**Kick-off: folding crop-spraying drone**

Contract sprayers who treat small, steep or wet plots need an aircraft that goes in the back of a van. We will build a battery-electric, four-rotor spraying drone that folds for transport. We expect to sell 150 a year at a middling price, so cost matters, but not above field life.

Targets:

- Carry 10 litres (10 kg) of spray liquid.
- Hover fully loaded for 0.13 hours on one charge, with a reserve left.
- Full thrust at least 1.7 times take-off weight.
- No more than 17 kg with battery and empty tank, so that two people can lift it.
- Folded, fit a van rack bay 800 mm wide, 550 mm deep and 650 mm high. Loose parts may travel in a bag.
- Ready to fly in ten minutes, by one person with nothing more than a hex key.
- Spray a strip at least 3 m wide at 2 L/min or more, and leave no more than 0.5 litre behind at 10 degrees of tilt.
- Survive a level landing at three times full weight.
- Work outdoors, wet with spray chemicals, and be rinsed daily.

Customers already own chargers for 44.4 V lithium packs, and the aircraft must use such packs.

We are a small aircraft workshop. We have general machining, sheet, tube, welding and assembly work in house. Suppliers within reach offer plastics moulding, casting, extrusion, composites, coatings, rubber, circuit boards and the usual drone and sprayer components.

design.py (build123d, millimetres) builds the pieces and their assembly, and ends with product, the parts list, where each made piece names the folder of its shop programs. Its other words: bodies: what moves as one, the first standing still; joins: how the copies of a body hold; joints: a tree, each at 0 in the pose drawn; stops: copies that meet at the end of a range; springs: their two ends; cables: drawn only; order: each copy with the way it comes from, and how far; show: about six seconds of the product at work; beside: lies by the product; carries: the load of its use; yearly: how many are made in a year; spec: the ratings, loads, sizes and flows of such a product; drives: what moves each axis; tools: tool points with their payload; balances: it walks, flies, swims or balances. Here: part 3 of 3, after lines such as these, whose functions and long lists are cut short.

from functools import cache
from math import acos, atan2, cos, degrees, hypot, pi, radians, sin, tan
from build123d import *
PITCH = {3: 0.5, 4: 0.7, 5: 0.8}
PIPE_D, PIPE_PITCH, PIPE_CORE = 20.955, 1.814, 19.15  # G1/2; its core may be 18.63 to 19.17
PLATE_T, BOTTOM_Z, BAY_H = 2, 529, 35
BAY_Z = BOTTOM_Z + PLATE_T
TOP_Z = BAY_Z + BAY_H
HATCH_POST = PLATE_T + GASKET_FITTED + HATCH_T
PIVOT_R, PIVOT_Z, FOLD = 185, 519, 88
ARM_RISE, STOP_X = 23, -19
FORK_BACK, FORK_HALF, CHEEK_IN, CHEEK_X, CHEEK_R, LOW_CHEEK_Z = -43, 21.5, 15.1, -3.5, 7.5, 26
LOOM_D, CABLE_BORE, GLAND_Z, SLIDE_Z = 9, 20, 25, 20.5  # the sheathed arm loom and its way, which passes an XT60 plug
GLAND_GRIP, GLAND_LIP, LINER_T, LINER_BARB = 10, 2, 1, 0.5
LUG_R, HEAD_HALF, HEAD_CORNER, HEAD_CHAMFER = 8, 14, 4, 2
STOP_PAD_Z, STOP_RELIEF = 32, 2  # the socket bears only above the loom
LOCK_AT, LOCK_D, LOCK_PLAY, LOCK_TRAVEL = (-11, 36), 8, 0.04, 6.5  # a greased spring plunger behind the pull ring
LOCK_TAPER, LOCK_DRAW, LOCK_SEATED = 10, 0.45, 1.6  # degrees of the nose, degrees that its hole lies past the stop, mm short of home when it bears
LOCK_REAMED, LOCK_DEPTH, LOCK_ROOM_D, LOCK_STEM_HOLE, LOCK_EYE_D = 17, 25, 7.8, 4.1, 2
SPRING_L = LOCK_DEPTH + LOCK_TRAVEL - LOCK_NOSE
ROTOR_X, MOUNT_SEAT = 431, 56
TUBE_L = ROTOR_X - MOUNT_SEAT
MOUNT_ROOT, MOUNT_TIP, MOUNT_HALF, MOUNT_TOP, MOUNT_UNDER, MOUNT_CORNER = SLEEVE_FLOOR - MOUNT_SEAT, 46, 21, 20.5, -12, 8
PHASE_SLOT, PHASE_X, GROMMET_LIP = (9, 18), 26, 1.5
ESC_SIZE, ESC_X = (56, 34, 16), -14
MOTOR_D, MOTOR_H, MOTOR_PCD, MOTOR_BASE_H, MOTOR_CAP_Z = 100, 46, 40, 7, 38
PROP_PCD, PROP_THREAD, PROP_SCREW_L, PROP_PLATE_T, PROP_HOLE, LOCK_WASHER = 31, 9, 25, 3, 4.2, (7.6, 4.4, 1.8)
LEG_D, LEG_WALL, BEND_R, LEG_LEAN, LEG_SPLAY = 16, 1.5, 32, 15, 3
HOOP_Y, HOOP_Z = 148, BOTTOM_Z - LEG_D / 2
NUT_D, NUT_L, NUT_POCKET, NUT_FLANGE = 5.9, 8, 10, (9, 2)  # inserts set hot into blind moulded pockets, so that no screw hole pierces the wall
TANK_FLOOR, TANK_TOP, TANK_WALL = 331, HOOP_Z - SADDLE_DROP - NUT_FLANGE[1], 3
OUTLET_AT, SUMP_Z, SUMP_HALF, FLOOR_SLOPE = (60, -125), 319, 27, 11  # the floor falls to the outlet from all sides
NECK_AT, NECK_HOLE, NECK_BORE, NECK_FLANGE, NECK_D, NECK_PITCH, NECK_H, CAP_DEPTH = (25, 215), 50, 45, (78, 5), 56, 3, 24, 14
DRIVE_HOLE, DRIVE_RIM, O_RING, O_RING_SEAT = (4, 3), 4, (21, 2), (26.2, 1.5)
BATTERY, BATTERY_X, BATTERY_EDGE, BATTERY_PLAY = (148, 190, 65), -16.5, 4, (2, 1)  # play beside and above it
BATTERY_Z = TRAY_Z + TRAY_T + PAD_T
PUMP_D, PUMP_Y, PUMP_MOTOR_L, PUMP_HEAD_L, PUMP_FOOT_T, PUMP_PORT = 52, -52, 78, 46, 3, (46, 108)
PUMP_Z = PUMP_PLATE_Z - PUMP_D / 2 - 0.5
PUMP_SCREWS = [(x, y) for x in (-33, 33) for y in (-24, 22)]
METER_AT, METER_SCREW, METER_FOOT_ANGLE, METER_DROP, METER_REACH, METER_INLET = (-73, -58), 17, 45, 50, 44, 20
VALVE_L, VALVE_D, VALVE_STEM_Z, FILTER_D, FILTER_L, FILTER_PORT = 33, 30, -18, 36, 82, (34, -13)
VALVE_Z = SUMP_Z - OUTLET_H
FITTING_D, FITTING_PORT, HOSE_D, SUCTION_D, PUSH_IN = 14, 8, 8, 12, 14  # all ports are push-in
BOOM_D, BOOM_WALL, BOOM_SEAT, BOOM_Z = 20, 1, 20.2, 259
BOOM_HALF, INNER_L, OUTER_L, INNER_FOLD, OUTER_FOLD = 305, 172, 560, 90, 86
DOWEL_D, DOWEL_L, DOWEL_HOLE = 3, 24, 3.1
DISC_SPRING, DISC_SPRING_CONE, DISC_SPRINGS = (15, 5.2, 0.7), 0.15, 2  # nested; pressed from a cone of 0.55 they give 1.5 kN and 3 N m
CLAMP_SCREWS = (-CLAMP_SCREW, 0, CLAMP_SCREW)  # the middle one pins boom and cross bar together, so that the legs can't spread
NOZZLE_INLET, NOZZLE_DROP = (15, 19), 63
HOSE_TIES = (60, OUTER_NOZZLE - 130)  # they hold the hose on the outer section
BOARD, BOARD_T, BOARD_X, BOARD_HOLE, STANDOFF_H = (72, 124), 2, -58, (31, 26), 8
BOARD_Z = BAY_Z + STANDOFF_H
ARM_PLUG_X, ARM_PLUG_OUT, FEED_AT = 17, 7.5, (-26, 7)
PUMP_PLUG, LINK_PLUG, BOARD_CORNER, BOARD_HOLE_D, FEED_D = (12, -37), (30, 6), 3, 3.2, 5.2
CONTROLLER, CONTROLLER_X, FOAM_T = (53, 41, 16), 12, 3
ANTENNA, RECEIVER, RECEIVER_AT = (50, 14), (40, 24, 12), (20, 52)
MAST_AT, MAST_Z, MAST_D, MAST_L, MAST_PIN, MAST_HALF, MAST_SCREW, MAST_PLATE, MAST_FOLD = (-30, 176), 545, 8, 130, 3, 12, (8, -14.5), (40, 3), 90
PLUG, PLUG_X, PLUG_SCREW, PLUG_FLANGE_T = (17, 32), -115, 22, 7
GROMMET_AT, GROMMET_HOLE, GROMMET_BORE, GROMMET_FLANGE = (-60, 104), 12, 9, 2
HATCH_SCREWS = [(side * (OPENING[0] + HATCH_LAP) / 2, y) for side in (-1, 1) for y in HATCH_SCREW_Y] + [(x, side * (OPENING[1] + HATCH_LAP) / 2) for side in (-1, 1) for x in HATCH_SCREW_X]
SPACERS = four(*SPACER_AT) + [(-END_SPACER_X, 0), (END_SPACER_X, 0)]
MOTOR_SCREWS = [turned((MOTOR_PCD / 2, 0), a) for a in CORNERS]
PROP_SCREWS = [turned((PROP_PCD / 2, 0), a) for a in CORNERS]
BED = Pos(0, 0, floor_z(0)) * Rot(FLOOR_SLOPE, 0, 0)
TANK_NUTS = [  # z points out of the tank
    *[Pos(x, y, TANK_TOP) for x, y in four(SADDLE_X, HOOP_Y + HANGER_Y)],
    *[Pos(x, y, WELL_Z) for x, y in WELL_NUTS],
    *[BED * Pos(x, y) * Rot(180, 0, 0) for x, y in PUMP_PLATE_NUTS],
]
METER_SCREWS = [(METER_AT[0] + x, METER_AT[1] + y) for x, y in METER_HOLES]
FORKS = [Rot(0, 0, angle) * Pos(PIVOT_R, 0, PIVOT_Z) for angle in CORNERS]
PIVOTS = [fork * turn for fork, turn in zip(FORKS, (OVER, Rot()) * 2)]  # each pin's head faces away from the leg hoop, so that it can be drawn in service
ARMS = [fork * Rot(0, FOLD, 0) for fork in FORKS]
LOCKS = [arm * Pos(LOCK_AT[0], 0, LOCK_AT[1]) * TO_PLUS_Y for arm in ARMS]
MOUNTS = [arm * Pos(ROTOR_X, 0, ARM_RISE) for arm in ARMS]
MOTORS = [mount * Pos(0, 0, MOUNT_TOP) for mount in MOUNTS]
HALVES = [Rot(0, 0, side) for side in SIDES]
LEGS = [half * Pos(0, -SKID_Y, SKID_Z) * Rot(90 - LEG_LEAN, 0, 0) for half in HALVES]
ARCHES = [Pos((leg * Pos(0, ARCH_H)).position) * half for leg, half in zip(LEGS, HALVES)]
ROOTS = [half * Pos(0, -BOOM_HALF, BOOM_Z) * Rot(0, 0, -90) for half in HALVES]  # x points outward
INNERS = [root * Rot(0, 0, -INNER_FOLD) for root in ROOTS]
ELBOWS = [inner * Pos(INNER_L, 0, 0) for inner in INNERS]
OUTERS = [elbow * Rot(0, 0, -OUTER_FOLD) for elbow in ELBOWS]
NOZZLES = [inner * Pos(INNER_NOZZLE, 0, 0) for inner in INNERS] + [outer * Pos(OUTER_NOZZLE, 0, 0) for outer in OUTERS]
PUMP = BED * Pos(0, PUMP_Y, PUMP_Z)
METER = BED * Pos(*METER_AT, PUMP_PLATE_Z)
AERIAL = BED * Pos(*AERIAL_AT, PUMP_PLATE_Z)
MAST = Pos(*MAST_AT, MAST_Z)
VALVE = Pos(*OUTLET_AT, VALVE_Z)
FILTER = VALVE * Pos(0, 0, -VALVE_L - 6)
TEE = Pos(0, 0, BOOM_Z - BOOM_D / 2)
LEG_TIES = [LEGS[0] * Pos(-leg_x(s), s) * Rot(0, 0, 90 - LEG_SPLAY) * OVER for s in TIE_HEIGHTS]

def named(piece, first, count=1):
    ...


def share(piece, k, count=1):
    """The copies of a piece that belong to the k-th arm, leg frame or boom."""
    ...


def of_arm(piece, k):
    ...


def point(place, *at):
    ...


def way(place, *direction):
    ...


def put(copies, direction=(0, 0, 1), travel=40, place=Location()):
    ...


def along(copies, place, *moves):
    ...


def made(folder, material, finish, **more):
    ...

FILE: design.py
def bought(name, finish, material, grams, *threads, **more):
    return {"bought": name, "finish": finish, "material": material, "grams": grams, **({"threads": list(threads)} if threads else {}), **more}


def thread(d, start, end, male=False, pitch=None):
    return {"male": male, "d": d, "pitch": pitch or PITCH[d], "from": list(start), "to": list(end)}


def standard(name, finish="stainless steel"):
    return {"bought": name, "finish": finish}


ALLOY, SHEET, STAINLESS = "aluminium 6061-T6", "aluminium 5052-H32", "stainless steel 303"
BRIGHT, RED, DARK, BLACK, NATURAL = "aluminium", "#8a1e32 anodised aluminium", "#1e1e20 anodised aluminium", "black paint", "#e8e6dc plastic"
MOTOR = "brushless outrunner motor 9018, 100 KV, 44.4 V, 2200 W, 36 slots 40 poles, sensorless"
PUMP_UNIT = "diaphragm pump 12 V 30 W, 4 L/min, with bypass, suppressed motor and push-in ports"
BALL_VALVE, METER_UNIT, FILTER_UNIT = "ball valve G1/2, PP", "turbine flow meter 5 V, 0.5 to 6 L/min", "suction filter G1/2, 50 mesh"
NOZZLE_UNIT = "clamp-on spray nozzle for 20 mm boom, check valve, flat fan tip 110-015"
PROPELLER_SET = "pair of carbon propellers 30 x 10.5 inch, with clamp plates and M4 screws on wedge-lock washers"
MAST_UNIT, CAP_UNIT = "folding GNSS mast 130 mm with detent hinge", "screw cap M56 x 3 with gasket and two-way vent valve, 3 kPa outward"
CARBON_TUBE = "roll-wrapped carbon tube 35 x 31 x 375, cut and drilled"
NYLON_TIE = ("cable tie 3.6 mm, UV-stable", "white plastic", "PA6", 1)

PIECES = {
    "Bottom plate": made("bottom_plate", ALLOY, DARK),
    "Top plate": made("top_plate", ALLOY, BRIGHT),
    "Bay wall": made("bay_wall", SHEET, "#8f8c8a anodised aluminium"),
    "Hatch": made("hatch", "ASA", "#c8c8c4 plastic"),
    "Hatch gasket": made("hatch_gasket", "foam", "grey foam"),  # closed-cell EPDM foam
    "Spacer": made("spacer", ALLOY, BRIGHT),
    "Hinge fork": made("hinge_fork", ALLOY, BRIGHT),
    "Arm buffer": made("arm_buffer", "rubber NBR", "black rubber"),
    "Nose arm socket": made("arm_socket", ALLOY, RED),
    "Tail arm socket": made("arm_socket", ALLOY, BRIGHT),
    "Pivot pin": made("pivot_pin", STAINLESS, "stainless steel"),
    "Lock plunger": made("lock_plunger", STAINLESS, "stainless steel"),
    "Lock spring": made("lock_spring", "stainless steel 304", "stainless steel"),
    "Nose motor mount": made("motor_mount", ALLOY, RED),
    "Tail motor mount": made("motor_mount", ALLOY, BRIGHT),
    "Nose heat sink": made("heat_sink", ALLOY, RED),
    "Tail heat sink": made("heat_sink", ALLOY, BRIGHT),
    "Leg hoop": made("leg_hoop", ALLOY, BLACK),
    "Skid": made("skid", ALLOY, BLACK),
    "Cross bar": made("cross_bar", ALLOY, BLACK),
    "Leg saddle": made("leg_saddle", ALLOY, BRIGHT),
    "Tank": made("tank", "HDPE", NATURAL),  # a UV-stabilised grade
    "Filler neck": made("filler_neck", "HDPE", NATURAL),
    "Outlet boss": made("outlet_boss", "HDPE", NATURAL),
    "Battery tray": made("battery_tray", SHEET, DARK),
    "Battery pad": made("battery_pad", "foam", "black foam"),
    "Stop pad": made("stop_pad", "foam", "black foam"),
    "Pump plate": made("pump_plate", ALLOY, DARK),
    "Boom cradle": made("boom_cradle", ALLOY, BRIGHT),
    "Boom cap": made("boom_cap", ALLOY, BRIGHT),
    "Bar cap": made("bar_cap", ALLOY, BRIGHT),
    "Centre boom tube": made("centre_boom_tube", ALLOY, DARK),
    "Inner boom tube": made("inner_boom_tube", ALLOY, DARK),
    "Outer boom tube": made("outer_boom_tube", ALLOY, "#6c6c68 anodised aluminium"),
    "Boom knuckle": made("boom_knuckle", ALLOY, BRIGHT),
    "Friction disc": made("friction_disc", "phenolic laminate", "dark brown plastic"),
    "Power board": made("power_board", "FR4", "green"),
    "Motor base": bought(MOTOR, BRIGHT, ALLOY, 85, *[thread(4, (x, y, 0), (x, y, 8)) for x, y in MOTOR_SCREWS]),
    "Motor stator": bought(MOTOR, "copper", "copper", 270),
    "Motor bearing": bought(MOTOR, "steel", "bearing steel 100Cr6", 17),
    "Motor rotor": bought(MOTOR, "stainless steel", "mild steel S235", 170),  # a bright plated ring with its magnets
    "Motor cap": bought(MOTOR, "#2c2f2e paint", ALLOY, 60, *[thread(4, (x, y, MOTOR_H), (x, y, MOTOR_H - PROP_THREAD)) for x, y in PROP_SCREWS]),
    "Motor shaft": bought(MOTOR, "stainless steel", "stainless steel 420", 45),
    "Nose arm tube": bought(f"{CARBON_TUBE}, orange", "#d2490f paint", "carbon fibre", 120),
    "Tail arm tube": bought(f"{CARBON_TUBE}, black", BLACK, "carbon fibre", 120),
    "Speed controller": bought("potted brushless speed controller, 12S, 80 A", "black plastic", ALLOY, 75),
    "Propeller CCW": bought(PROPELLER_SET, "black plastic", "PA6-GF30", 130),
    "Propeller CW": bought(PROPELLER_SET, "black plastic", "PA6-GF30", 130),
    "Propeller plate": bought(PROPELLER_SET, DARK, ALLOY, 10),
    "Propeller washer": bought(PROPELLER_SET, "stainless steel", "stainless steel 316", 0.4),
    "Propeller screw": bought(PROPELLER_SET, "stainless steel", "stainless steel 304", 3.5),
    "Fork pin": bought("slotted spring pin ISO 8752, 4 x 8", "stainless steel", "stainless spring steel 301", 0.5),
    "Disc spring": bought("disc spring 15 x 5.2 x 0.7, free height 1.25", "stainless steel", "stainless spring steel 301", 0.9),
    "Pivot bush": bought("flanged polymer bush 8 x 10 x 8", "dark grey plastic", "acetal (POM)", 0.5),
    "Pull ring": bought("split ring 24 mm", "stainless steel", "stainless steel 304", 0.9),
    "Foot cap": bought("rubber end cap for 16 mm tube", "black rubber", "rubber EPDM", 4),
    "Tank insert": bought("flanged heat-set insert M4, 6.3 x 8, knurled", "brass", "brass C360", 2, thread(4, (0, 0, NUT_FLANGE[1]), (0, 0, -NUT_L))),
    "Tank cap": bought(CAP_UNIT, "black plastic", "PP", 21, thread(NECK_D, (0, 0, 0), (0, 0, -CAP_DEPTH), pitch=NECK_PITCH)),
    "Cap gasket": bought(CAP_UNIT, "black rubber", "rubber FKM", 5),
    "Cap valve": bought(CAP_UNIT, "black rubber", "rubber FKM", 0.4),
    "Outlet seal": {**standard(f"ORING {O_RING[0]}x{O_RING[1]}", "black rubber"), "material": "rubber FKM"},
    "Valve body": bought(BALL_VALVE, "white plastic", "PP", 28, thread(PIPE_D, (0, 0, 0), (0, 0, 12), True, PIPE_PITCH), thread(PIPE_D, (0, 0, -VALVE_L - 6), (0, 0, 4 - VALVE_L), pitch=PIPE_PITCH)),
    "Valve handle": bought(BALL_VALVE, "#7c1c24 plastic", "PP", 8),
    "Filter": bought(FILTER_UNIT, "white plastic", "PP", 40, thread(PIPE_D, (0, 0, 0), (0, 0, 9), True, PIPE_PITCH)),
    "Filter drain": bought(FILTER_UNIT, "black plastic", "PP", 4),
    "Pump body": bought(PUMP_UNIT, "black plastic", "PA6-GF30", 330),
    "Pump end shield": bought(PUMP_UNIT, "zinc steel", "steel DC01", 20),
    "Pump rotor": bought(PUMP_UNIT, "steel", "mild steel S235", 170),
    "Flow meter": bought(METER_UNIT, "black plastic", "acetal (POM)", 28),
    "Meter outlet": bought(METER_UNIT, "white plastic", "acetal (POM)", 2),
    "Y piece": bought("push-in Y piece 8 mm", "#3a35a8 plastic", "acetal (POM)", 8),
    "Tee": bought("push-in tee 8 mm", "black plastic", "acetal (POM)", 8),
    "Nozzle body": bought(NOZZLE_UNIT, "black plastic", "PA6-GF30", 48),
    "Nozzle cap": bought(NOZZLE_UNIT, "#15935a plastic", "acetal (POM)", 9),
    "Tube plug": bought("ribbed plug for 20 mm tube", "black plastic", "LDPE", 1.5),
    "Ring nut": bought("ring nut M5 with a self-locking steel insert", "black plastic", "PA6-GF30", 5, thread(5, (0, 0, 0), (0, 0, 14))),
    "Arch tie": bought(*NYLON_TIE, flexible=True),
    "Boom tie": bought(*NYLON_TIE, flexible=True),
    "Hose tie": bought(*NYLON_TIE, flexible=True),
    "Leg tie": bought(*NYLON_TIE, flexible=True),
    "Transport tie": bought(*NYLON_TIE, flexible=True),
    "Battery": bought("lithium polymer battery 12S 44.4 V 16 Ah, with protection and thermistor", "dark grey plastic", "ABS", 4200),
    "Battery strap": bought("hook-and-loop strap 25 mm", "black fabric", "fabric", 9),
    "Battery socket": bought("QS8 socket in a panel holder, 110 A, 190 A peak", "black plastic", "PA6", 30, *[thread(3, (0, y, 0), (0, y, PLUG_FLANGE_T)) for y in (-PLUG_SCREW, PLUG_SCREW)]),
    "Battery plug": bought("QS8-S anti-spark plug, 110 A, 190 A peak", "black plastic", "PA6", 22),
    "Grommet": bought("rubber grommet 12 mm", "black rubber", "rubber EPDM", 1),
    "Phase grommet": bought("oval rubber grommet 9 x 18 mm", "black rubber", "rubber EPDM", 0.5),
    "Socket liner": bought("nylon snap bush 20 x 17 mm", "black plastic", "PA6", 1.4),
    "Mount liner": bought("nylon snap bush 20 x 9 mm", "black plastic", "PA6", 0.9),
    "Loom gland": bought("split rubber cable gland 20 mm, for a 9 mm cable", "black rubber", "rubber EPDM", 7),
    "Flight controller": bought("spraying flight controller 5 V 3 W, with gyroscopes, accelerometers and barometer", "dark grey paint", ALLOY, 55),
    "Controller pad": bought("self-adhesive damping pad", "grey foam", "foam", 1),
    "Receiver pad": bought("self-adhesive foam pad", "grey foam", "foam", 0.5),
    "Mast base": bought(MAST_UNIT, DARK, ALLOY, 22, *[thread(3, (side * MAST_SCREW[0], MAST_SCREW[1], BAY_Z - MAST_Z), (side * MAST_SCREW[0], MAST_SCREW[1], BAY_Z - MAST_Z + 6)) for side in (-1, 1)]),
    "Mast": bought(MAST_UNIT, DARK, ALLOY, 16),
    "GNSS antenna": bought("sealed GNSS receiver with compass, 5 V 0.5 W", "white plastic", "ABS", 35),
    "Radio receiver": bought("2.4 GHz radio receiver, 5 V 0.4 W", "black plastic", "ABS", 12),
    "Radio aerial": bought("2.4 GHz flange-mount dipole antenna on a coaxial lead", "black plastic", "ABS", 5),
    "Pin clip": standard("DIN6799 6"),
    "Lock clip": standard("DIN6799 3.2"),
    "Knuckle nut": standard("ISO7040 M5"),
    "Board standoff": standard(f"STANDOFF M3x{PLATE_T + STANDOFF_H}"),
    "Hatch standoff": standard(f"STANDOFF M3x{HATCH_POST}"),
    "Boom dowel": standard(f"ISO2338 {DOWEL_D}x{DOWEL_L}"),
    "Knuckle screw": standard("ISO4762 M5x30"),
    "Boom screw, thread lock": standard("ISO4762 M4x45"),
    "Hoop key screw, thread lock": standard("ISO4762 M4x25"),
    **{f"{use} screw, thread lock": standard("ISO4762 M4x16") for use in ("Clamp", "Saddle")},
    **{f"{use} screw, thread lock": standard("ISO7380 M4x10") for use in ("Fork", "Motor", "Tank", "Tray", "Pump plate")},
    **{f"{use} screw, thread lock": standard("ISO7380 M3x6") for use in ("Spacer", "Sink", "Pump", "Board", "Mast")},
    **{name: standard("ISO7380 M3x5") for name in ("Arm key screw, thread lock", "Hatch screw, nylon patch")},
    "Aerial screw, nylon patch": standard("ISO7380 M3x6"),  # liquid thread lock would crack its ABS flange
    "Socket screw": standard("ISO7380 M3x8"),
}

ARM_NAMES = ("front right", "front left", "rear left", "rear right")
BOOM_NAMES = ("right", "left")
PLATES = ("Bottom plate-1", "Top plate-1")
BODIES, JOINS, JOINTS, STOPS, SPRINGS, DRIVES = {"frame": ["Bottom plate-1"]}, [], [], [], [], []
ARM_STEPS, LEG_STEPS, BOOM_STEPS = [], [], []

for k, (name, fork_at, arm_at, lock_at) in enumerate(zip(ARM_NAMES, FORKS, ARMS, LOCKS)):
    n, arm = k + 1, f"{name} arm"
    socket_k, tube_k, mount_k, sink_k = (of_arm(piece, k) for piece in ("arm socket", "arm tube", "motor mount", "heat sink"))
    bushes, clamps, keys = share("Pivot bush", k, 2), share("Clamp screw, thread lock", k, 4), share("Arm key screw, thread lock", k, 2)
    motor_screws, sink_screws = share("Motor screw, thread lock", k, 4), share("Sink screw, thread lock", k, 4)
    fixed, turning = [f"Motor base-{n}", f"Motor stator-{n}", *share("Motor bearing", k, 2)], [f"Motor rotor-{n}", f"Motor cap-{n}", f"Motor shaft-{n}"]
    socket_lining, mount_lining, phase_lining, fork_k, buffer_k = (f"{piece}-{n}" for piece in ("Socket liner", "Mount liner", "Phase grommet", "Hinge fork", "Arm buffer"))
    BODIES[arm] = [socket_lining, mount_lining, phase_lining, socket_k, tube_k, mount_k, sink_k, f"Lock spring-{n}", f"Speed controller-{n}", *bushes, *clamps, *keys, *motor_screws, *sink_screws, *fixed]
    BODIES[f"{name} lock"] = [f"Lock plunger-{n}", f"Lock clip-{n}", f"Pull ring-{n}"]
    BODIES[f"{name} rotor"] = turning
    JOINS += [*([b, socket_k, "press"] for b in bushes), [socket_k, tube_k, "clamp"], [mount_k, tube_k, "clamp"], [f"Pull ring-{n}", f"Lock plunger-{n}", "linked"],
              [socket_lining, socket_k, "snap"], [mount_lining, mount_k, "snap"], [phase_lining, sink_k, "snap"], [f"Loom gland-{n}", fork_k, "press"], [buffer_k, fork_k, "glue"],
              *([pin_k, held, "press"] for i, plate_k in enumerate(PLATES) for pin_k in share("Fork pin", k + 4 * i, 2) for held in (fork_k, plate_k)),
              [f"Speed controller-{n}", sink_k, "glue"]]  # thermal adhesive
    JOINTS += [
        {"name": f"{name} fold", "type": "hinge", "on": "frame", "moves": arm, "at": point(fork_at, 0, 0, 0), "axis": way(fork_at, 0, -1, 0), "range": [0, FOLD],
         "after": {f"{name} lock": LOCK_TRAVEL, **{f"{side} outer boom": OUTER_FOLD for side in BOOM_NAMES}, **{f"{side} inner boom": INNER_FOLD for side in BOOM_NAMES}},
         "holds_by": [f"Lock plunger-{n}", fork_k]},  # when raised; folded, the arm hangs on its stop by its weight
        {"name": f"{name} lock", "type": "slide", "on": arm, "moves": f"{name} lock", "at": point(lock_at, 0, 0, 0), "axis": way(lock_at, 0, 0, 1), "range": [0, LOCK_TRAVEL]},
        {"name": f"{name} rotor", "type": "hinge", "on": arm, "moves": f"{name} rotor", "at": point(MOTORS[k], 0, 0, MOTOR_H / 2), "axis": way(arm_at, 0, 0, 1)},
    ]
    STOPS += [{"joint": f"{name} fold", "at": at, "between": [socket_k, stop]} for at, stop in ((0, buffer_k), (FOLD, fork_k))]
    STOPS += [{"joint": f"{name} lock", "at": 0, "between": [f"Lock clip-{n}", socket_k]}, {"joint": f"{name} lock", "at": LOCK_TRAVEL, "between": [f"Lock plunger-{n}", socket_k]}]
    SPRINGS.append({"copy": f"Lock spring-{n}", "from": [f"{name} lock", point(lock_at, 0, 0, LOCK_DEPTH - HEAD_HALF - SPRING_L)], "to": [arm, point(lock_at, 0, 0, LOCK_DEPTH - HEAD_HALF)]})
    DRIVES.append({"joint": f"{name} rotor", "by": [f"Motor stator-{n}", f"Motor rotor-{n}"], "rated": 2.2, "peak": 4.3, "speed": 4400 * 6})  # 4,000 rpm under its propeller
    ARM_STEPS += [
        {"group": arm, "steps": [
            {"put": [socket_k]}, put(bushes[0], (0, 1, 0), 15, arm_at), put(bushes[1], (0, -1, 0), 15, arm_at),
            put(f"Lock spring-{n}", (0, -1, 0), 35, arm_at), put(f"Lock plunger-{n}", (0, -1, 0), 45, arm_at), put(f"Lock clip-{n}", (-1, 0, 0), 20, arm_at),
            {"put": [f"Pull ring-{n}"], "in_place": "opened"}, put(socket_lining, (1, 0, 0), 60, arm_at), put(tube_k, (1, 0, 0), 45, arm_at),
            {"group": f"{name} motor mount", "steps": [{"put": [mount_k]}, put(mount_lining, (-1, 0, 0), 55, arm_at)]},
            put(f"@{name} motor mount", (1, 0, 0), 50, arm_at), put(keys + clamps, (0, -1, 0), 25, arm_at),
            put(fixed + turning, (0, 0, 1), 20, arm_at), put(motor_screws, (0, 0, -1), 50, arm_at),
            {"group": f"{name} speed controller", "steps": [{"put": [sink_k]}, put(phase_lining, (0, 0, -1), 15, arm_at), put(f"Speed controller-{n}", (0, 0, 1), 10, arm_at)]},
            put(f"@{name} speed controller", (0, 0, -1), 45, arm_at), put(sink_screws, (0, 0, -1), 25, arm_at)]},
        put(buffer_k, (1, 0, 0), 30, fork_at), put(f"@{arm}", (1, 0, 0), 60, fork_at), put(f"Pivot pin-{n}", (0, -1, 0), 50, PIVOTS[k]), put(f"Pin clip-{n}", (-1, 0, 0), 12, fork_at),
        put(f"Loom gland-{n}", (-1, 0, 0), 30, fork_at),
    ]

for k, (name, half, leg_at) in enumerate(zip(BOOM_NAMES, HALVES, LEGS)):
    n, inner, outer, feet = k + 1, f"{name} inner boom", f"{name} outer boom", share("Foot cap", k, 2)
    root, elbow, inner_end, outer_end = (f"Boom knuckle-{n + 2 * i}" for i in range(4))
    root_key, elbow_key, inner_key, outer_key = (f"Boom dowel-{n + 2 * i}" for i in range(4))
    root_springs, elbow_springs = (share("Disc spring", i, DISC_SPRINGS) for i in (k, k + 2))
    inner_tube_k, outer_tube_k, hose_ties = f"Inner boom tube-{n}", f"Outer boom tube-{n}", share("Hose tie", k, len(HOSE_TIES))
    inner_nozzle, outer_nozzle = ([f"Nozzle body-{i}", f"Nozzle cap-{i}"] for i in (n, n + 2))
    BODIES[inner] = [inner_tube_k, inner_end, elbow, inner_key, elbow_key, *inner_nozzle, f"Friction disc-{n + 2}", f"Knuckle screw-{n + 2}", *elbow_springs, f"Ring nut-{n}"]
    BODIES[outer] = [outer_tube_k, outer_end, outer_key, f"Tube plug-{n}", *outer_nozzle, *hose_ties]
    JOINS += [
        [f"Leg hoop-{n}", f"Skid-{n}", "weld"], [f"Cross bar-{n}", f"Leg hoop-{n}", "weld"],  # TIG; bent and welded in T4, the frame is then aged to T6
        *([foot_k, f"Skid-{n}", "press"] for foot_k in feet),
        [root, "Centre boom tube-1", "glue"], [inner_end, inner_tube_k, "glue"], [elbow, inner_tube_k, "glue"], [outer_end, outer_tube_k, "glue"],  # epoxy
        [root_key, root, "glue"], [elbow_key, elbow, "glue"], [inner_key, inner_end, "glue"], [outer_key, outer_end, "glue"],
        [inner_nozzle[0], inner_tube_k, "clamp"], [outer_nozzle[0], outer_tube_k, "clamp"], [f"Tube plug-{n}", outer_tube_k, "press"],
        [f"Arch tie-{n}", f"Skid-{n}", "tie"], [f"Arch tie-{n}", f"Y piece-{n}", "tie"], *([tie, outer_tube_k, "tie"] for tie in hose_ties),
    ]
    JOINTS += [
        {"name": inner, "type": "hinge", "on": "frame", "moves": inner, "at": point(ROOTS[k], 0, 0, 0), "axis": [0, 0, 1], "range": [0, INNER_FOLD], "after": {outer: OUTER_FOLD}, "holds_by": [f"Friction disc-{n}", inner_end]},
        {"name": outer, "type": "hinge", "on": inner, "moves": outer, "at": point(ELBOWS[k], 0, 0, 0), "axis": [0, 0, 1], "range": [0, OUTER_FOLD], "holds_by": [f"Friction disc-{n + 2}", outer_end]},  # folded, it has no stop of its own and lies just clear of a hanging arm
    ]
    STOPS += [{"joint": inner, "at": at, "between": [inner_end, root]} for at in (0, INNER_FOLD)] + [{"joint": outer, "at": OUTER_FOLD, "between": [outer_end, elbow]}]
    LEG_STEPS += [
        {"group": f"{name} leg frame", "steps": [
            {"put": [f"Leg hoop-{n}"]}, put(f"Cross bar-{n}", (0, -1, 0), 280, leg_at), put(f"Skid-{n}", (0, -1, 0), 160, leg_at), put(feet[0], (-1, 0, 0), 35, leg_at), put(feet[1], (1, 0, 0), 35, leg_at)]},
        along(f"@{name} leg frame", half, (0, 0, -10), (0, -220, 0)),
    ]
    BOOM_STEPS += [
        put(root, (1, 0, 0), 30, ROOTS[k]), put(root_key, (0, 0, -1), 30), put(f"Friction disc-{n}"),
        {"group": inner, "steps": [
            {"put": [inner_tube_k]}, put(inner_nozzle, (1, 0, 0), 115, INNERS[k]), put(inner_end, (-1, 0, 0), 30, INNERS[k]), put(elbow, (1, 0, 0), 30, INNERS[k]),
            put(inner_key), put(elbow_key, (0, 0, -1))]},
        put(f"@{inner}", (0, 0, 1), 30), put(f"Knuckle screw-{n}"), *(put(copy, (0, 0, -1), 20) for copy in root_springs), put(f"Knuckle nut-{n}", (0, 0, -1), 20), put(f"Friction disc-{n + 2}"),
        {"group": outer, "steps": [
            {"put": [outer_tube_k]}, put(outer_nozzle, (1, 0, 0), 70, OUTERS[k]), put(f"Tube plug-{n}", (1, 0, 0), 15, OUTERS[k]), put(outer_end, (-1, 0, 0), 30, OUTERS[k]), put(outer_key)]},
        put(f"@{outer}", (0, 0, 1), 30), put(f"Knuckle screw-{n + 2}"), *(put(copy, (0, 0, -1), 20) for copy in elbow_springs), put(f"Ring nut-{n}", (0, 0, -1), 20),
    ]

BOARD_POSTS, HATCH_POSTS, TANK_INSERTS = named("Board standoff", 0, 4), named("Hatch standoff", 0, len(HATCH_SCREWS)), named("Tank insert", 0, len(TANK_NUTS))
BODIES["pump rotor"], BODIES["valve"], BODIES["mast"] = ["Pump rotor-1"], ["Valve handle-1"], ["Mast-1", "GNSS antenna-1"]
JOINTS += [
    {"name": "pump", "type": "hinge", "on": "frame", "moves": "pump rotor", "at": point(PUMP, 0, PUMP_MOTOR_L / 2, 0), "axis": way(PUMP, 0, 1, 0)},
    {"name": "mast", "type": "hinge", "on": "frame", "moves": "mast", "at": point(MAST, 0, 0, 0), "axis": [1, 0, 0], "range": [0, MAST_FOLD], "holds_by": ["Mast-1", "Mast base-1"]},
    {"name": "valve", "type": "hinge", "on": "frame", "moves": "valve", "at": point(VALVE, 0, 0, VALVE_STEM_Z), "axis": [0, -1, 0], "range": [0, 90], "holds_by": ["Valve handle-1", "Valve body-1"]},
]
STOPS += [{"joint": "mast", "at": at, "between": ["Mast-1", "Mast base-1"]} for at in (0, MAST_FOLD)]
DRIVES.append({"joint": "pump", "by": ["Pump body-1", "Pump rotor-1"], "rated": 0.07, "peak": 0.15, "speed": 3000 * 6})
JOINS += [
    ["Filler neck-1", "Tank-1", "weld"], ["Outlet boss-1", "Tank-1", "weld"],  # spin welds; the thread between valve and filter is sealed with PTFE tape
    *([insert_k, "Tank-1", "press"] for insert_k in TANK_INSERTS),  # pressed in hot
    ["Battery pad-1", "Battery tray-1", "glue"], ["Stop pad-1", "Battery tray-1", "glue"], ["Battery strap-1", "Battery-1", "tie"], ["Battery strap-1", "Battery tray-1", "tie"],
    ["Controller pad-1", "Bottom plate-1", "glue"], ["Flight controller-1", "Controller pad-1", "glue"], ["GNSS antenna-1", "Mast-1", "glue"],  # adhesive tape
    ["Receiver pad-1", "Bottom plate-1", "glue"], ["Radio receiver-1", "Receiver pad-1", "glue"],
    *([grommet_k, "Bottom plate-1", "snap"] for grommet_k in named("Grommet", 0, 2)),
    ["Battery plug-1", "Battery socket-1", "press"],  # its sprung contacts hold it
    *([post, "Bottom plate-1", "press"] for post in BOARD_POSTS), *([post, "Top plate-1", "press"] for post in HATCH_POSTS),  # clinched
    *([wall_k, plate_k, "glue"] for wall_k in named("Bay wall", 0, 4) for plate_k in PLATES),  # beads of sealant
    ["Boom tie-1", "Centre boom tube-1", "tie"], ["Boom tie-1", "Tee-1", "tie"], *([tie, "Leg hoop-1", "tie"] for tie in [*named("Leg tie", 0, 2), "Transport tie-1"]),
]

DOWNWARD = (0, 0, -1)
PROPELLERS = [[blades, f"Propeller plate-{k + 1}", *share("Propeller washer", k, 4), *share("Propeller screw", k, 4)] for k, blades in enumerate(named("Propeller CCW", 0, 2) + named("Propeller CW", 0, 2))]
ORDER = [
    {"put": ["Bottom plate-1"]}, put(BOARD_POSTS, DOWNWARD), put(named("Hinge fork", 0, 4)), put(named("Fork pin", 0, 8), DOWNWARD, 10), put(named("Fork screw, thread lock", 0, 16), DOWNWARD),
    put(named("Spacer", 0, len(SPACERS))), put(share("Spacer screw, thread lock", 0, len(SPACERS)), DOWNWARD),
    put("Battery socket-1"), put(named("Socket screw", 0, 2), DOWNWARD), put(named("Grommet", 0, 2)),
    put(["Mast base-1", "Mast-1"]), put(named("Mast screw, thread lock", 0, 2), DOWNWARD), put("GNSS antenna-1", (0, 1, 0), 10),
    *ARM_STEPS, *LEG_STEPS, put(named("Leg saddle", 0, 4), DOWNWARD, 25), put(named("Hoop key screw, thread lock", 0, 4)), put(named("Saddle screw, thread lock", 0, 8)),
    {"group": "tank", "steps": [
        {"put": ["Tank-1"]}, put(TANK_INSERTS[:8], travel=20), put(TANK_INSERTS[8:], DOWNWARD, 20, BED), put("Filler neck-1"), put("Outlet boss-1", DOWNWARD),
        put("Battery tray-1", travel=90), put(named("Tray screw, thread lock", 0, 4), travel=90), put("Battery pad-1", travel=90), put("Stop pad-1", travel=90)]},
    {"put": ["@tank"], "path": [[0, 0, -35], [0, 520, 0]]}, put(named("Tank screw, thread lock", 0, 4)), put(["Tank cap-1", "Cap gasket-1", "Cap valve-1"]),
    put("Outlet seal-1", DOWNWARD), put(["Valve body-1", "Valve handle-1"], DOWNWARD), put(["Filter-1", "Filter drain-1"], DOWNWARD),
    put("Pump plate-1", DOWNWARD, place=BED), put(named("Pump plate screw, thread lock", 0, 4), DOWNWARD, place=BED), put("Radio aerial-1", DOWNWARD, place=BED),
    put(["Pump body-1", "Pump end shield-1", "Pump rotor-1"], DOWNWARD, place=BED), put(["Flow meter-1", "Meter outlet-1"], DOWNWARD, place=BED), put(named("Pump screw, thread lock", 0, len(PUMP_SCREWS + METER_SCREWS)) + named("Aerial screw, nylon patch", 0, 2), DOWNWARD, 70, BED),
    put("Power board-1"), put(named("Board screw, thread lock", 0, 4)), put(["Controller pad-1", "Receiver pad-1"]), put(["Flight controller-1", "Radio receiver-1"]), put(named("Bay wall", 0, 4)),
    {"group": "top plate", "steps": [{"put": ["Top plate-1"]}, put(HATCH_POSTS, DOWNWARD)]}, put("@top plate"),
    put(named("Fork pin", 8, 8), travel=10), put(named("Fork screw, thread lock", 16, 16) + share("Spacer screw, thread lock", 1, len(SPACERS))),
    put("Hatch gasket-1"), put("Hatch-1"), put(named("Hatch screw, nylon patch", 0, len(HATCH_SCREWS))),
    *(along(f"Boom cradle-{k + 1}", half, (0, 0, 12), (0, -120, 0)) for k, half in enumerate(HALVES)), put("Centre boom tube-1", (0, -1, 0), 620),
    *(along(f"Boom cap-{k + 1}", half, (0, 0, 12), (0, -120, 0)) for k, half in enumerate(HALVES)),
    put(named("Bar cap", 0, 2), DOWNWARD, 15), *(along(share("Boom screw, thread lock", k, len(CLAMP_SCREWS)), half, (0, 0, 48), (0, -120, 0)) for k, half in enumerate(HALVES)), *BOOM_STEPS,
    put(named("Y piece", 0, 2), travel=20), put("Tee-1", DOWNWARD),
    {"put": [*named("Arch tie", 0, 2), "Boom tie-1", *named("Hose tie", 0, 2 * len(HOSE_TIES)), *named("Leg tie", 0, 2), "Transport tie-1"], "in_place": "tied"},
    put("Battery-1", (-1, 0, 0), 260), {"put": ["Battery strap-1"], "in_place": "tied"}, put("Battery plug-1", DOWNWARD, 15),
    *map(put, PROPELLERS),
]


def lead(d, finish, *stations):
    """A station is a body, a place, a point there and the way the lead runs."""
    return {"d": d, "finish": finish, "through": [[body, point(place, *at), way(place, *Vector(heading).normalized())] for body, place, at, heading in stations]}


def fixed_at(at, heading):
    return "frame", Location(), at, heading


# Supply and leads
#   44.4 V (50.4 full), 75 A in hover, 185 A for seconds: battery with its own protection, anti-spark plug (the isolator), 8 AWG to the power board.
#   44.4 V, 18 A each in hover, 46 A peak: power board XT60 sockets, 12 AWG to each 80 A speed controller, three phase leads to its motor;
#       a signal pair from the flight controller, which the transmitter disarms. From the fork's gland on, the three run in one stiff, smooth sheath,
#       which slides into the tube as the arm is raised and stores its 45 mm of slack there as a loose helix.
#   12 V, 2.5 A of 5: fuse, converter and switch on the power board, two-core lead down the rear right leg to the pump.
#   5 V, 1 A of 3: fuse and converter on the power board, link lead to the flight controller (with pack voltage and pump command),
#       and from there to the GNSS antenna on its mast, the radio receiver and the flow meter; a coaxial lead from the receiver to its aerial.
#   Liquid: tank, valve, filter, 12 mm hose, pump, flow meter, tee, two Y pieces, 8 mm hoses, four nozzles.
BOARD_TOP = BOARD_Z + BOARD_T
RED_LEAD, BLACK_LEAD, HOSE = "red rubber", "black rubber", "#e4e6dc plastic"
CABLES = []

for k, (name, fork_at, arm_at, mount_at) in enumerate(zip(ARM_NAMES, FORKS, ARMS, MOUNTS)):
    arm, nose, side = f"{name} arm", (1, -1)[k // 2], (-1, 1, 1, -1)[k]
    for d, finish, y, z in ((4, BLACK_LEAD, -2.1, -1), (4, RED_LEAD, 2.1, -1), (2, BLACK_LEAD, 0, 2.5)):
        if d == 4:
            start = [fixed_at((BOARD_X + nose * ARM_PLUG_X - side * y * 1.7, side * (BOARD[1] / 2 + ARM_PLUG_OUT), BOARD_TOP + 4), (0, side, 0))]
            start += [fixed_at((-15, side * (90 + side * y), BOARD_TOP + 4), (1, 0, 0)), fixed_at((55, side * (82 + side * y), BOARD_TOP + 3), (1, 0, 0))] * (nose > 0)
        else:
            start = [fixed_at((CONTROLLER_X + nose * 18, side * CONTROLLER[1] / 2, BAY_Z + 14), (0, side, 0.7))]
            start += [fixed_at((-40, side * 68, TOP_Z - 12), (-1, side * 0.4, 0))] * (nose < 0)
        CABLES.append(lead(d, finish, *start, ("frame", fork_at, (FORK_BACK - GLAND_LIP, y, GLAND_Z + z), (1, 0, 0))))
    helix = [(arm, arm_at * Pos(0, 0, ARM_RISE) * Rot(90 * i, 0, 0), ((i + 0.8) * TUBE_L / 5, 0, LOOM_D), (1, -0.2 * (i > 0), 0)) for i in range(4)]
    CABLES.append(lead(LOOM_D, BLACK_LEAD, ("frame", fork_at, (FORK_BACK - GLAND_LIP, 0, GLAND_Z), (1, 0, 0)), ("frame", fork_at, (FORK_BACK + GLAND_GRIP, 0, GLAND_Z), (1, 0, 0)),
                       (arm, arm_at, ((STOP_X + STOP_RELIEF) / 2, 0, SLIDE_Z), (1, 0, 0.35)), *helix, (arm, mount_at, (-MOUNT_SEAT - 3, 0, 0), (1, 0, 0)), (arm, mount_at, (ESC_X - ESC_SIZE[0] / 2, 0, 0), (1, 0, 0))))
    for y in (-4, 0, 4):
        CABLES.append(lead(3, BLACK_LEAD, (arm, mount_at, (ESC_X + ESC_SIZE[0] / 2, y, 0), (1, 0, 0)), (arm, mount_at, (PHASE_X, y, MOUNT_UNDER - 1), (0, 0, -1)),
                           (arm, mount_at, (40, y, -28), (1, 0, 0)), (arm, mount_at, (55, y, -5), (0, 0, 1)), (arm, mount_at, (MOTOR_D / 2 - 1.5, y, MOUNT_TOP + 2.5), (-0.4, 0, 1))))

for y, finish in ((1, RED_LEAD), (-1, BLACK_LEAD)):
    CABLES += [
        lead(6, finish, fixed_at((BATTERY_X - BATTERY[0] / 2, 62 + y * FEED_AT[1], BATTERY_Z + 46), (-1, 0, -0.2)), fixed_at((PLUG_X - 7 - y * 6, 40 + y * 4, BATTERY_Z + 22 - y * 4), (-0.2, -1, -0.2)),
             fixed_at((PLUG_X, y * FEED_AT[1], BAY_Z - 28), (0, 0, 1))),
        lead(6, finish, fixed_at((PLUG_X, y * FEED_AT[1], BAY_Z + 8), (0, 0, 1)), fixed_at(((PLUG_X + BOARD_X + FEED_AT[0]) / 2, y * FEED_AT[1], BOARD_TOP + 19), (1, 0, 0)),
             fixed_at((BOARD_X + FEED_AT[0], y * FEED_AT[1], BOARD_TOP), DOWNWARD)),
    ]


def through_grommet(side, x, y):
    return [fixed_at((GROMMET_AT[0] + x, side * GROMMET_AT[1] + y, z), DOWNWARD) for z in (BAY_Z + 4, BOTTOM_Z - 3)]


CONTROLLER_Z, RECEIVER_Z, INLET = BAY_Z + FOAM_T + CONTROLLER[2] / 2, BAY_Z + FOAM_T + RECEIVER[2] / 2, (0, NOZZLE_INLET[0], NOZZLE_INLET[1])
CABLES += [
    lead(3, BLACK_LEAD, fixed_at((BOARD_X + LINK_PLUG[0], LINK_PLUG[1], BOARD_TOP + 7), (0, 0, 1)), fixed_at((CONTROLLER_X - 18, LINK_PLUG[1], BAY_Z + FOAM_T + CONTROLLER[2]), (0.3, 0, -1))),
    lead(3, BLACK_LEAD, fixed_at((CONTROLLER_X - 10, CONTROLLER[1] / 2, BAY_Z + 15), (0, 1, 0.6)), fixed_at((-12, 70, TOP_Z - 8), (-0.5, 1, 0)), fixed_at((-42, 100, TOP_Z - 10), (-1, 0.5, -0.2)), *through_grommet(1, 1, 1.5),
         fixed_at((-52, 125, TANK_TOP + 4.5), (0.4, 1, 0)), fixed_at((-48, HOOP_Y + 12, TANK_TOP + 4.5), (0, 1, 0)), fixed_at((-47, MAST_AT[1] + 4, MAST_Z + 4), (0, 0.3, 1)),
         ("mast", MAST, (-5, 65, 0), (0, 1, 0)), ("mast", MAST, (-5, MAST_L - 40, 0), (0, 1, 0)), ("mast", MAST, (-22.5, MAST_L, 0), (0, 1, 0))),
    lead(3, BLACK_LEAD, fixed_at((CONTROLLER_X, RECEIVER_AT[1] - RECEIVER[1] / 2, RECEIVER_Z), (0, -1, 0)), fixed_at((CONTROLLER_X, CONTROLLER[1] / 2, CONTROLLER_Z), (0, -1, 0))),
    lead(1.5, BLACK_LEAD, fixed_at((RECEIVER_AT[0], RECEIVER_AT[1] + RECEIVER[1] / 2, RECEIVER_Z), (0, 1, 0)), fixed_at((0, 100, BAY_Z + 5), (-1, 0.7, 0)), fixed_at((-50, 110, BAY_Z + 14), (-1, -0.4, 0)), *through_grommet(1, -2, -1.5),
         fixed_at((-85, GROMMET_AT[1], 498), (-1, 0, -0.3)), fixed_at((-111, GROMMET_AT[1], 450), (-0.1, 0, -1)), fixed_at((-116, 85, 365), (0, -0.2, -1)), ("frame", AERIAL, (-5, 0, -8), (1, 0, 0))),
    lead(4, BLACK_LEAD, fixed_at((BOARD_X + PUMP_PLUG[0], PUMP_PLUG[1], BOARD_TOP + 7), (0, 0, 1)), fixed_at((-48, -52, TOP_Z - 4), (-0.2, -1, 0)), fixed_at((-56, -88, TOP_Z - 5), (-0.2, -1, 0)), *through_grommet(-1, 1.8, -1),
         fixed_at((-82, -GROMMET_AT[1], 496), (-1, 0, -0.3)), fixed_at((-114, -122, 465), (-0.1, -0.7, -1)),
         *(("frame", tie, (0, 0, LEG_D / 2 + 2.5), (-1, 0, 0)) for tie in LEG_TIES), fixed_at((-100, -165, 262), (0.5, 1, 0.5)), fixed_at((-35, -85, 300), (0.5, 1, 0.1)), ("frame", PUMP, (-16, 0, 12), (0, 1, 0))),
    lead(3, BLACK_LEAD, fixed_at((CONTROLLER_X, -CONTROLLER[1] / 2, CONTROLLER_Z), (0, -1, 0)), fixed_at((-5, -65, TOP_Z - 12), (-0.5, -1, 0.1)), fixed_at((-45, -99, TOP_Z - 11), (-1, -0.3, 0)), *through_grommet(-1, -2, 1),
         fixed_at((-85, -GROMMET_AT[1] + 1, 504), (-1, 0, -0.2)), fixed_at((-112, -GROMMET_AT[1] + 1, 450), (-0.1, 0, -1)), fixed_at((-119, -65, 340), (0, 0.3, -1)), ("frame", METER, (-9, 0, -18), (1, 0, 0))),
    lead(SUCTION_D, BLACK_LEAD, ("frame", FILTER, (0, *FILTER_PORT), (0, 1, 0)), fixed_at((90, 12, 300), (0, 1, 0.4)), ("frame", PUMP, (*PUMP_PORT, 0), (-1, 0, 0))),
    lead(8, HOSE, ("frame", PUMP, (-PUMP_PORT[0], PUMP_PORT[1], 0), (-1, 0, 0)), ("frame", BED, (-76, 22, PUMP_Z - 5), (0, -1, -0.3)), ("frame", METER, (0, METER_INLET, -METER_DROP), (0, -1, 0))),
    lead(8, HOSE, ("frame", METER, (-METER_REACH, 0, -METER_DROP), (-1, 0, 0)), fixed_at((-143, -24, 262), (0, 1, -0.4)), fixed_at((-115, 0, 250), (1, 0, -0.2)), ("frame", TEE, (-20, 0, -7), (1, 0, 0))),
]

for name, half, arch, inner_at, outer_at, inner_jet, outer_jet in zip(BOOM_NAMES, HALVES, ARCHES, INNERS, OUTERS, NOZZLES[:2], NOZZLES[2:]):
    inner, outer, outlet_z, above = f"{name} inner boom", f"{name} outer boom", LEG_D / 2 + 18, (BOOM_D + HOSE_D) / 2
    CABLES += [
        lead(8, HOSE, ("frame", TEE * half, (0, -20, -7), (0, -1, 0)), ("frame", half, (0, -140, 222), (0, -1, -0.6)), ("frame", arch, (FITTING_PORT, 18, LEG_D / 2 + 7), (0, -1, 0))),
        lead(8, HOSE, ("frame", arch, (FITTING_PORT, 0, outlet_z), (0.3, 0, 1)), ("frame", half, (25, -268, 240), (0, -0.2, 1)), (inner, inner_at, (35, -8, 54), (1, 0.3, 0)), (inner, inner_jet, INLET, DOWNWARD)),
        lead(8, HOSE, ("frame", arch, (-FITTING_PORT, 0, outlet_z), (-0.3, -0.3, 1)), (inner, inner_at, (40, 23, -10), (0.7, 0.3, 1)), (inner, inner_at, (80, 32, 30), (1, 0, 0.6)), (inner, inner_at, (135, 10, 48), (1, -0.6, -0.1)),
             *((outer, outer_at, (x, 0, above), (1, 0, 0)) for x in HOSE_TIES), (outer, outer_jet, (-34, 7, 54), (1, 0.2, 0)), (outer, outer_jet, INLET, DOWNWARD)),
    ]

everywhere = lambda joint, value: {f"{name} {joint}": value for name in ARM_NAMES}
spin = lambda turns: {**{f"{name} rotor": 360 * turns * (-1) ** k for k, name in enumerate(ARM_NAMES)}, "pump": 240 * turns}

product = {
    "name": "Agricultural spraying drone, folding quadcopter",
    "yearly": 150,
    "pieces": PIECES,
    "bodies": BODIES,
    "joins": JOINS,
    "joints": JOINTS,
    "stops": STOPS,
    "springs": SPRINGS,
    "drives": DRIVES,
    "tools": [{"on": "Tank-1", "at": [0, 0, 410], "payload_kg": 10}],
    "balances": True,
    "beside": sum(PROPELLERS, []),
    "cables": CABLES,
    "order": ORDER,
    "carries": [{"on": ["Tank-1"], "newtons": 100}],
    "show": [
        {"move": {**{f"{name} outer boom": OUTER_FOLD for name in BOOM_NAMES}, "mast": MAST_FOLD}, "seconds": 0.9},
        {"move": {**{f"{name} inner boom": INNER_FOLD for name in BOOM_NAMES}, **everywhere("lock", LOCK_TRAVEL)}, "seconds": 0.9},
        {"move": everywhere("fold", FOLD), "seconds": 1.5},
        {"move": {**everywhere("lock", LOCK_SEATED), "valve": 90}, "seconds": 0.5},
        {"move": spin(6), "seconds": 2.4, "steady": True},
    ],
    "spec": {
        "grams": 15000, "volts": 44.4, "watts": 3300, "run_hours": 0.13, "use": "aircraft, outdoor, wet", "rpm": 2900,
        "loads": [{"joint": f"{ARM_NAMES[0]} fold", "newton_metres": 54}],  # full thrust; the arms are alike
        "flows": [{"of": "water", "bar": 0.02, "in": [*OUTLET_AT, VALVE_Z + 13], "out": point(FILTER, 0, FILTER_PORT[0] - 2, FILTER_PORT[1]), "open": {"valve": 90}, "shut": {"valve": 0}, "bore": 6}],
    },
}
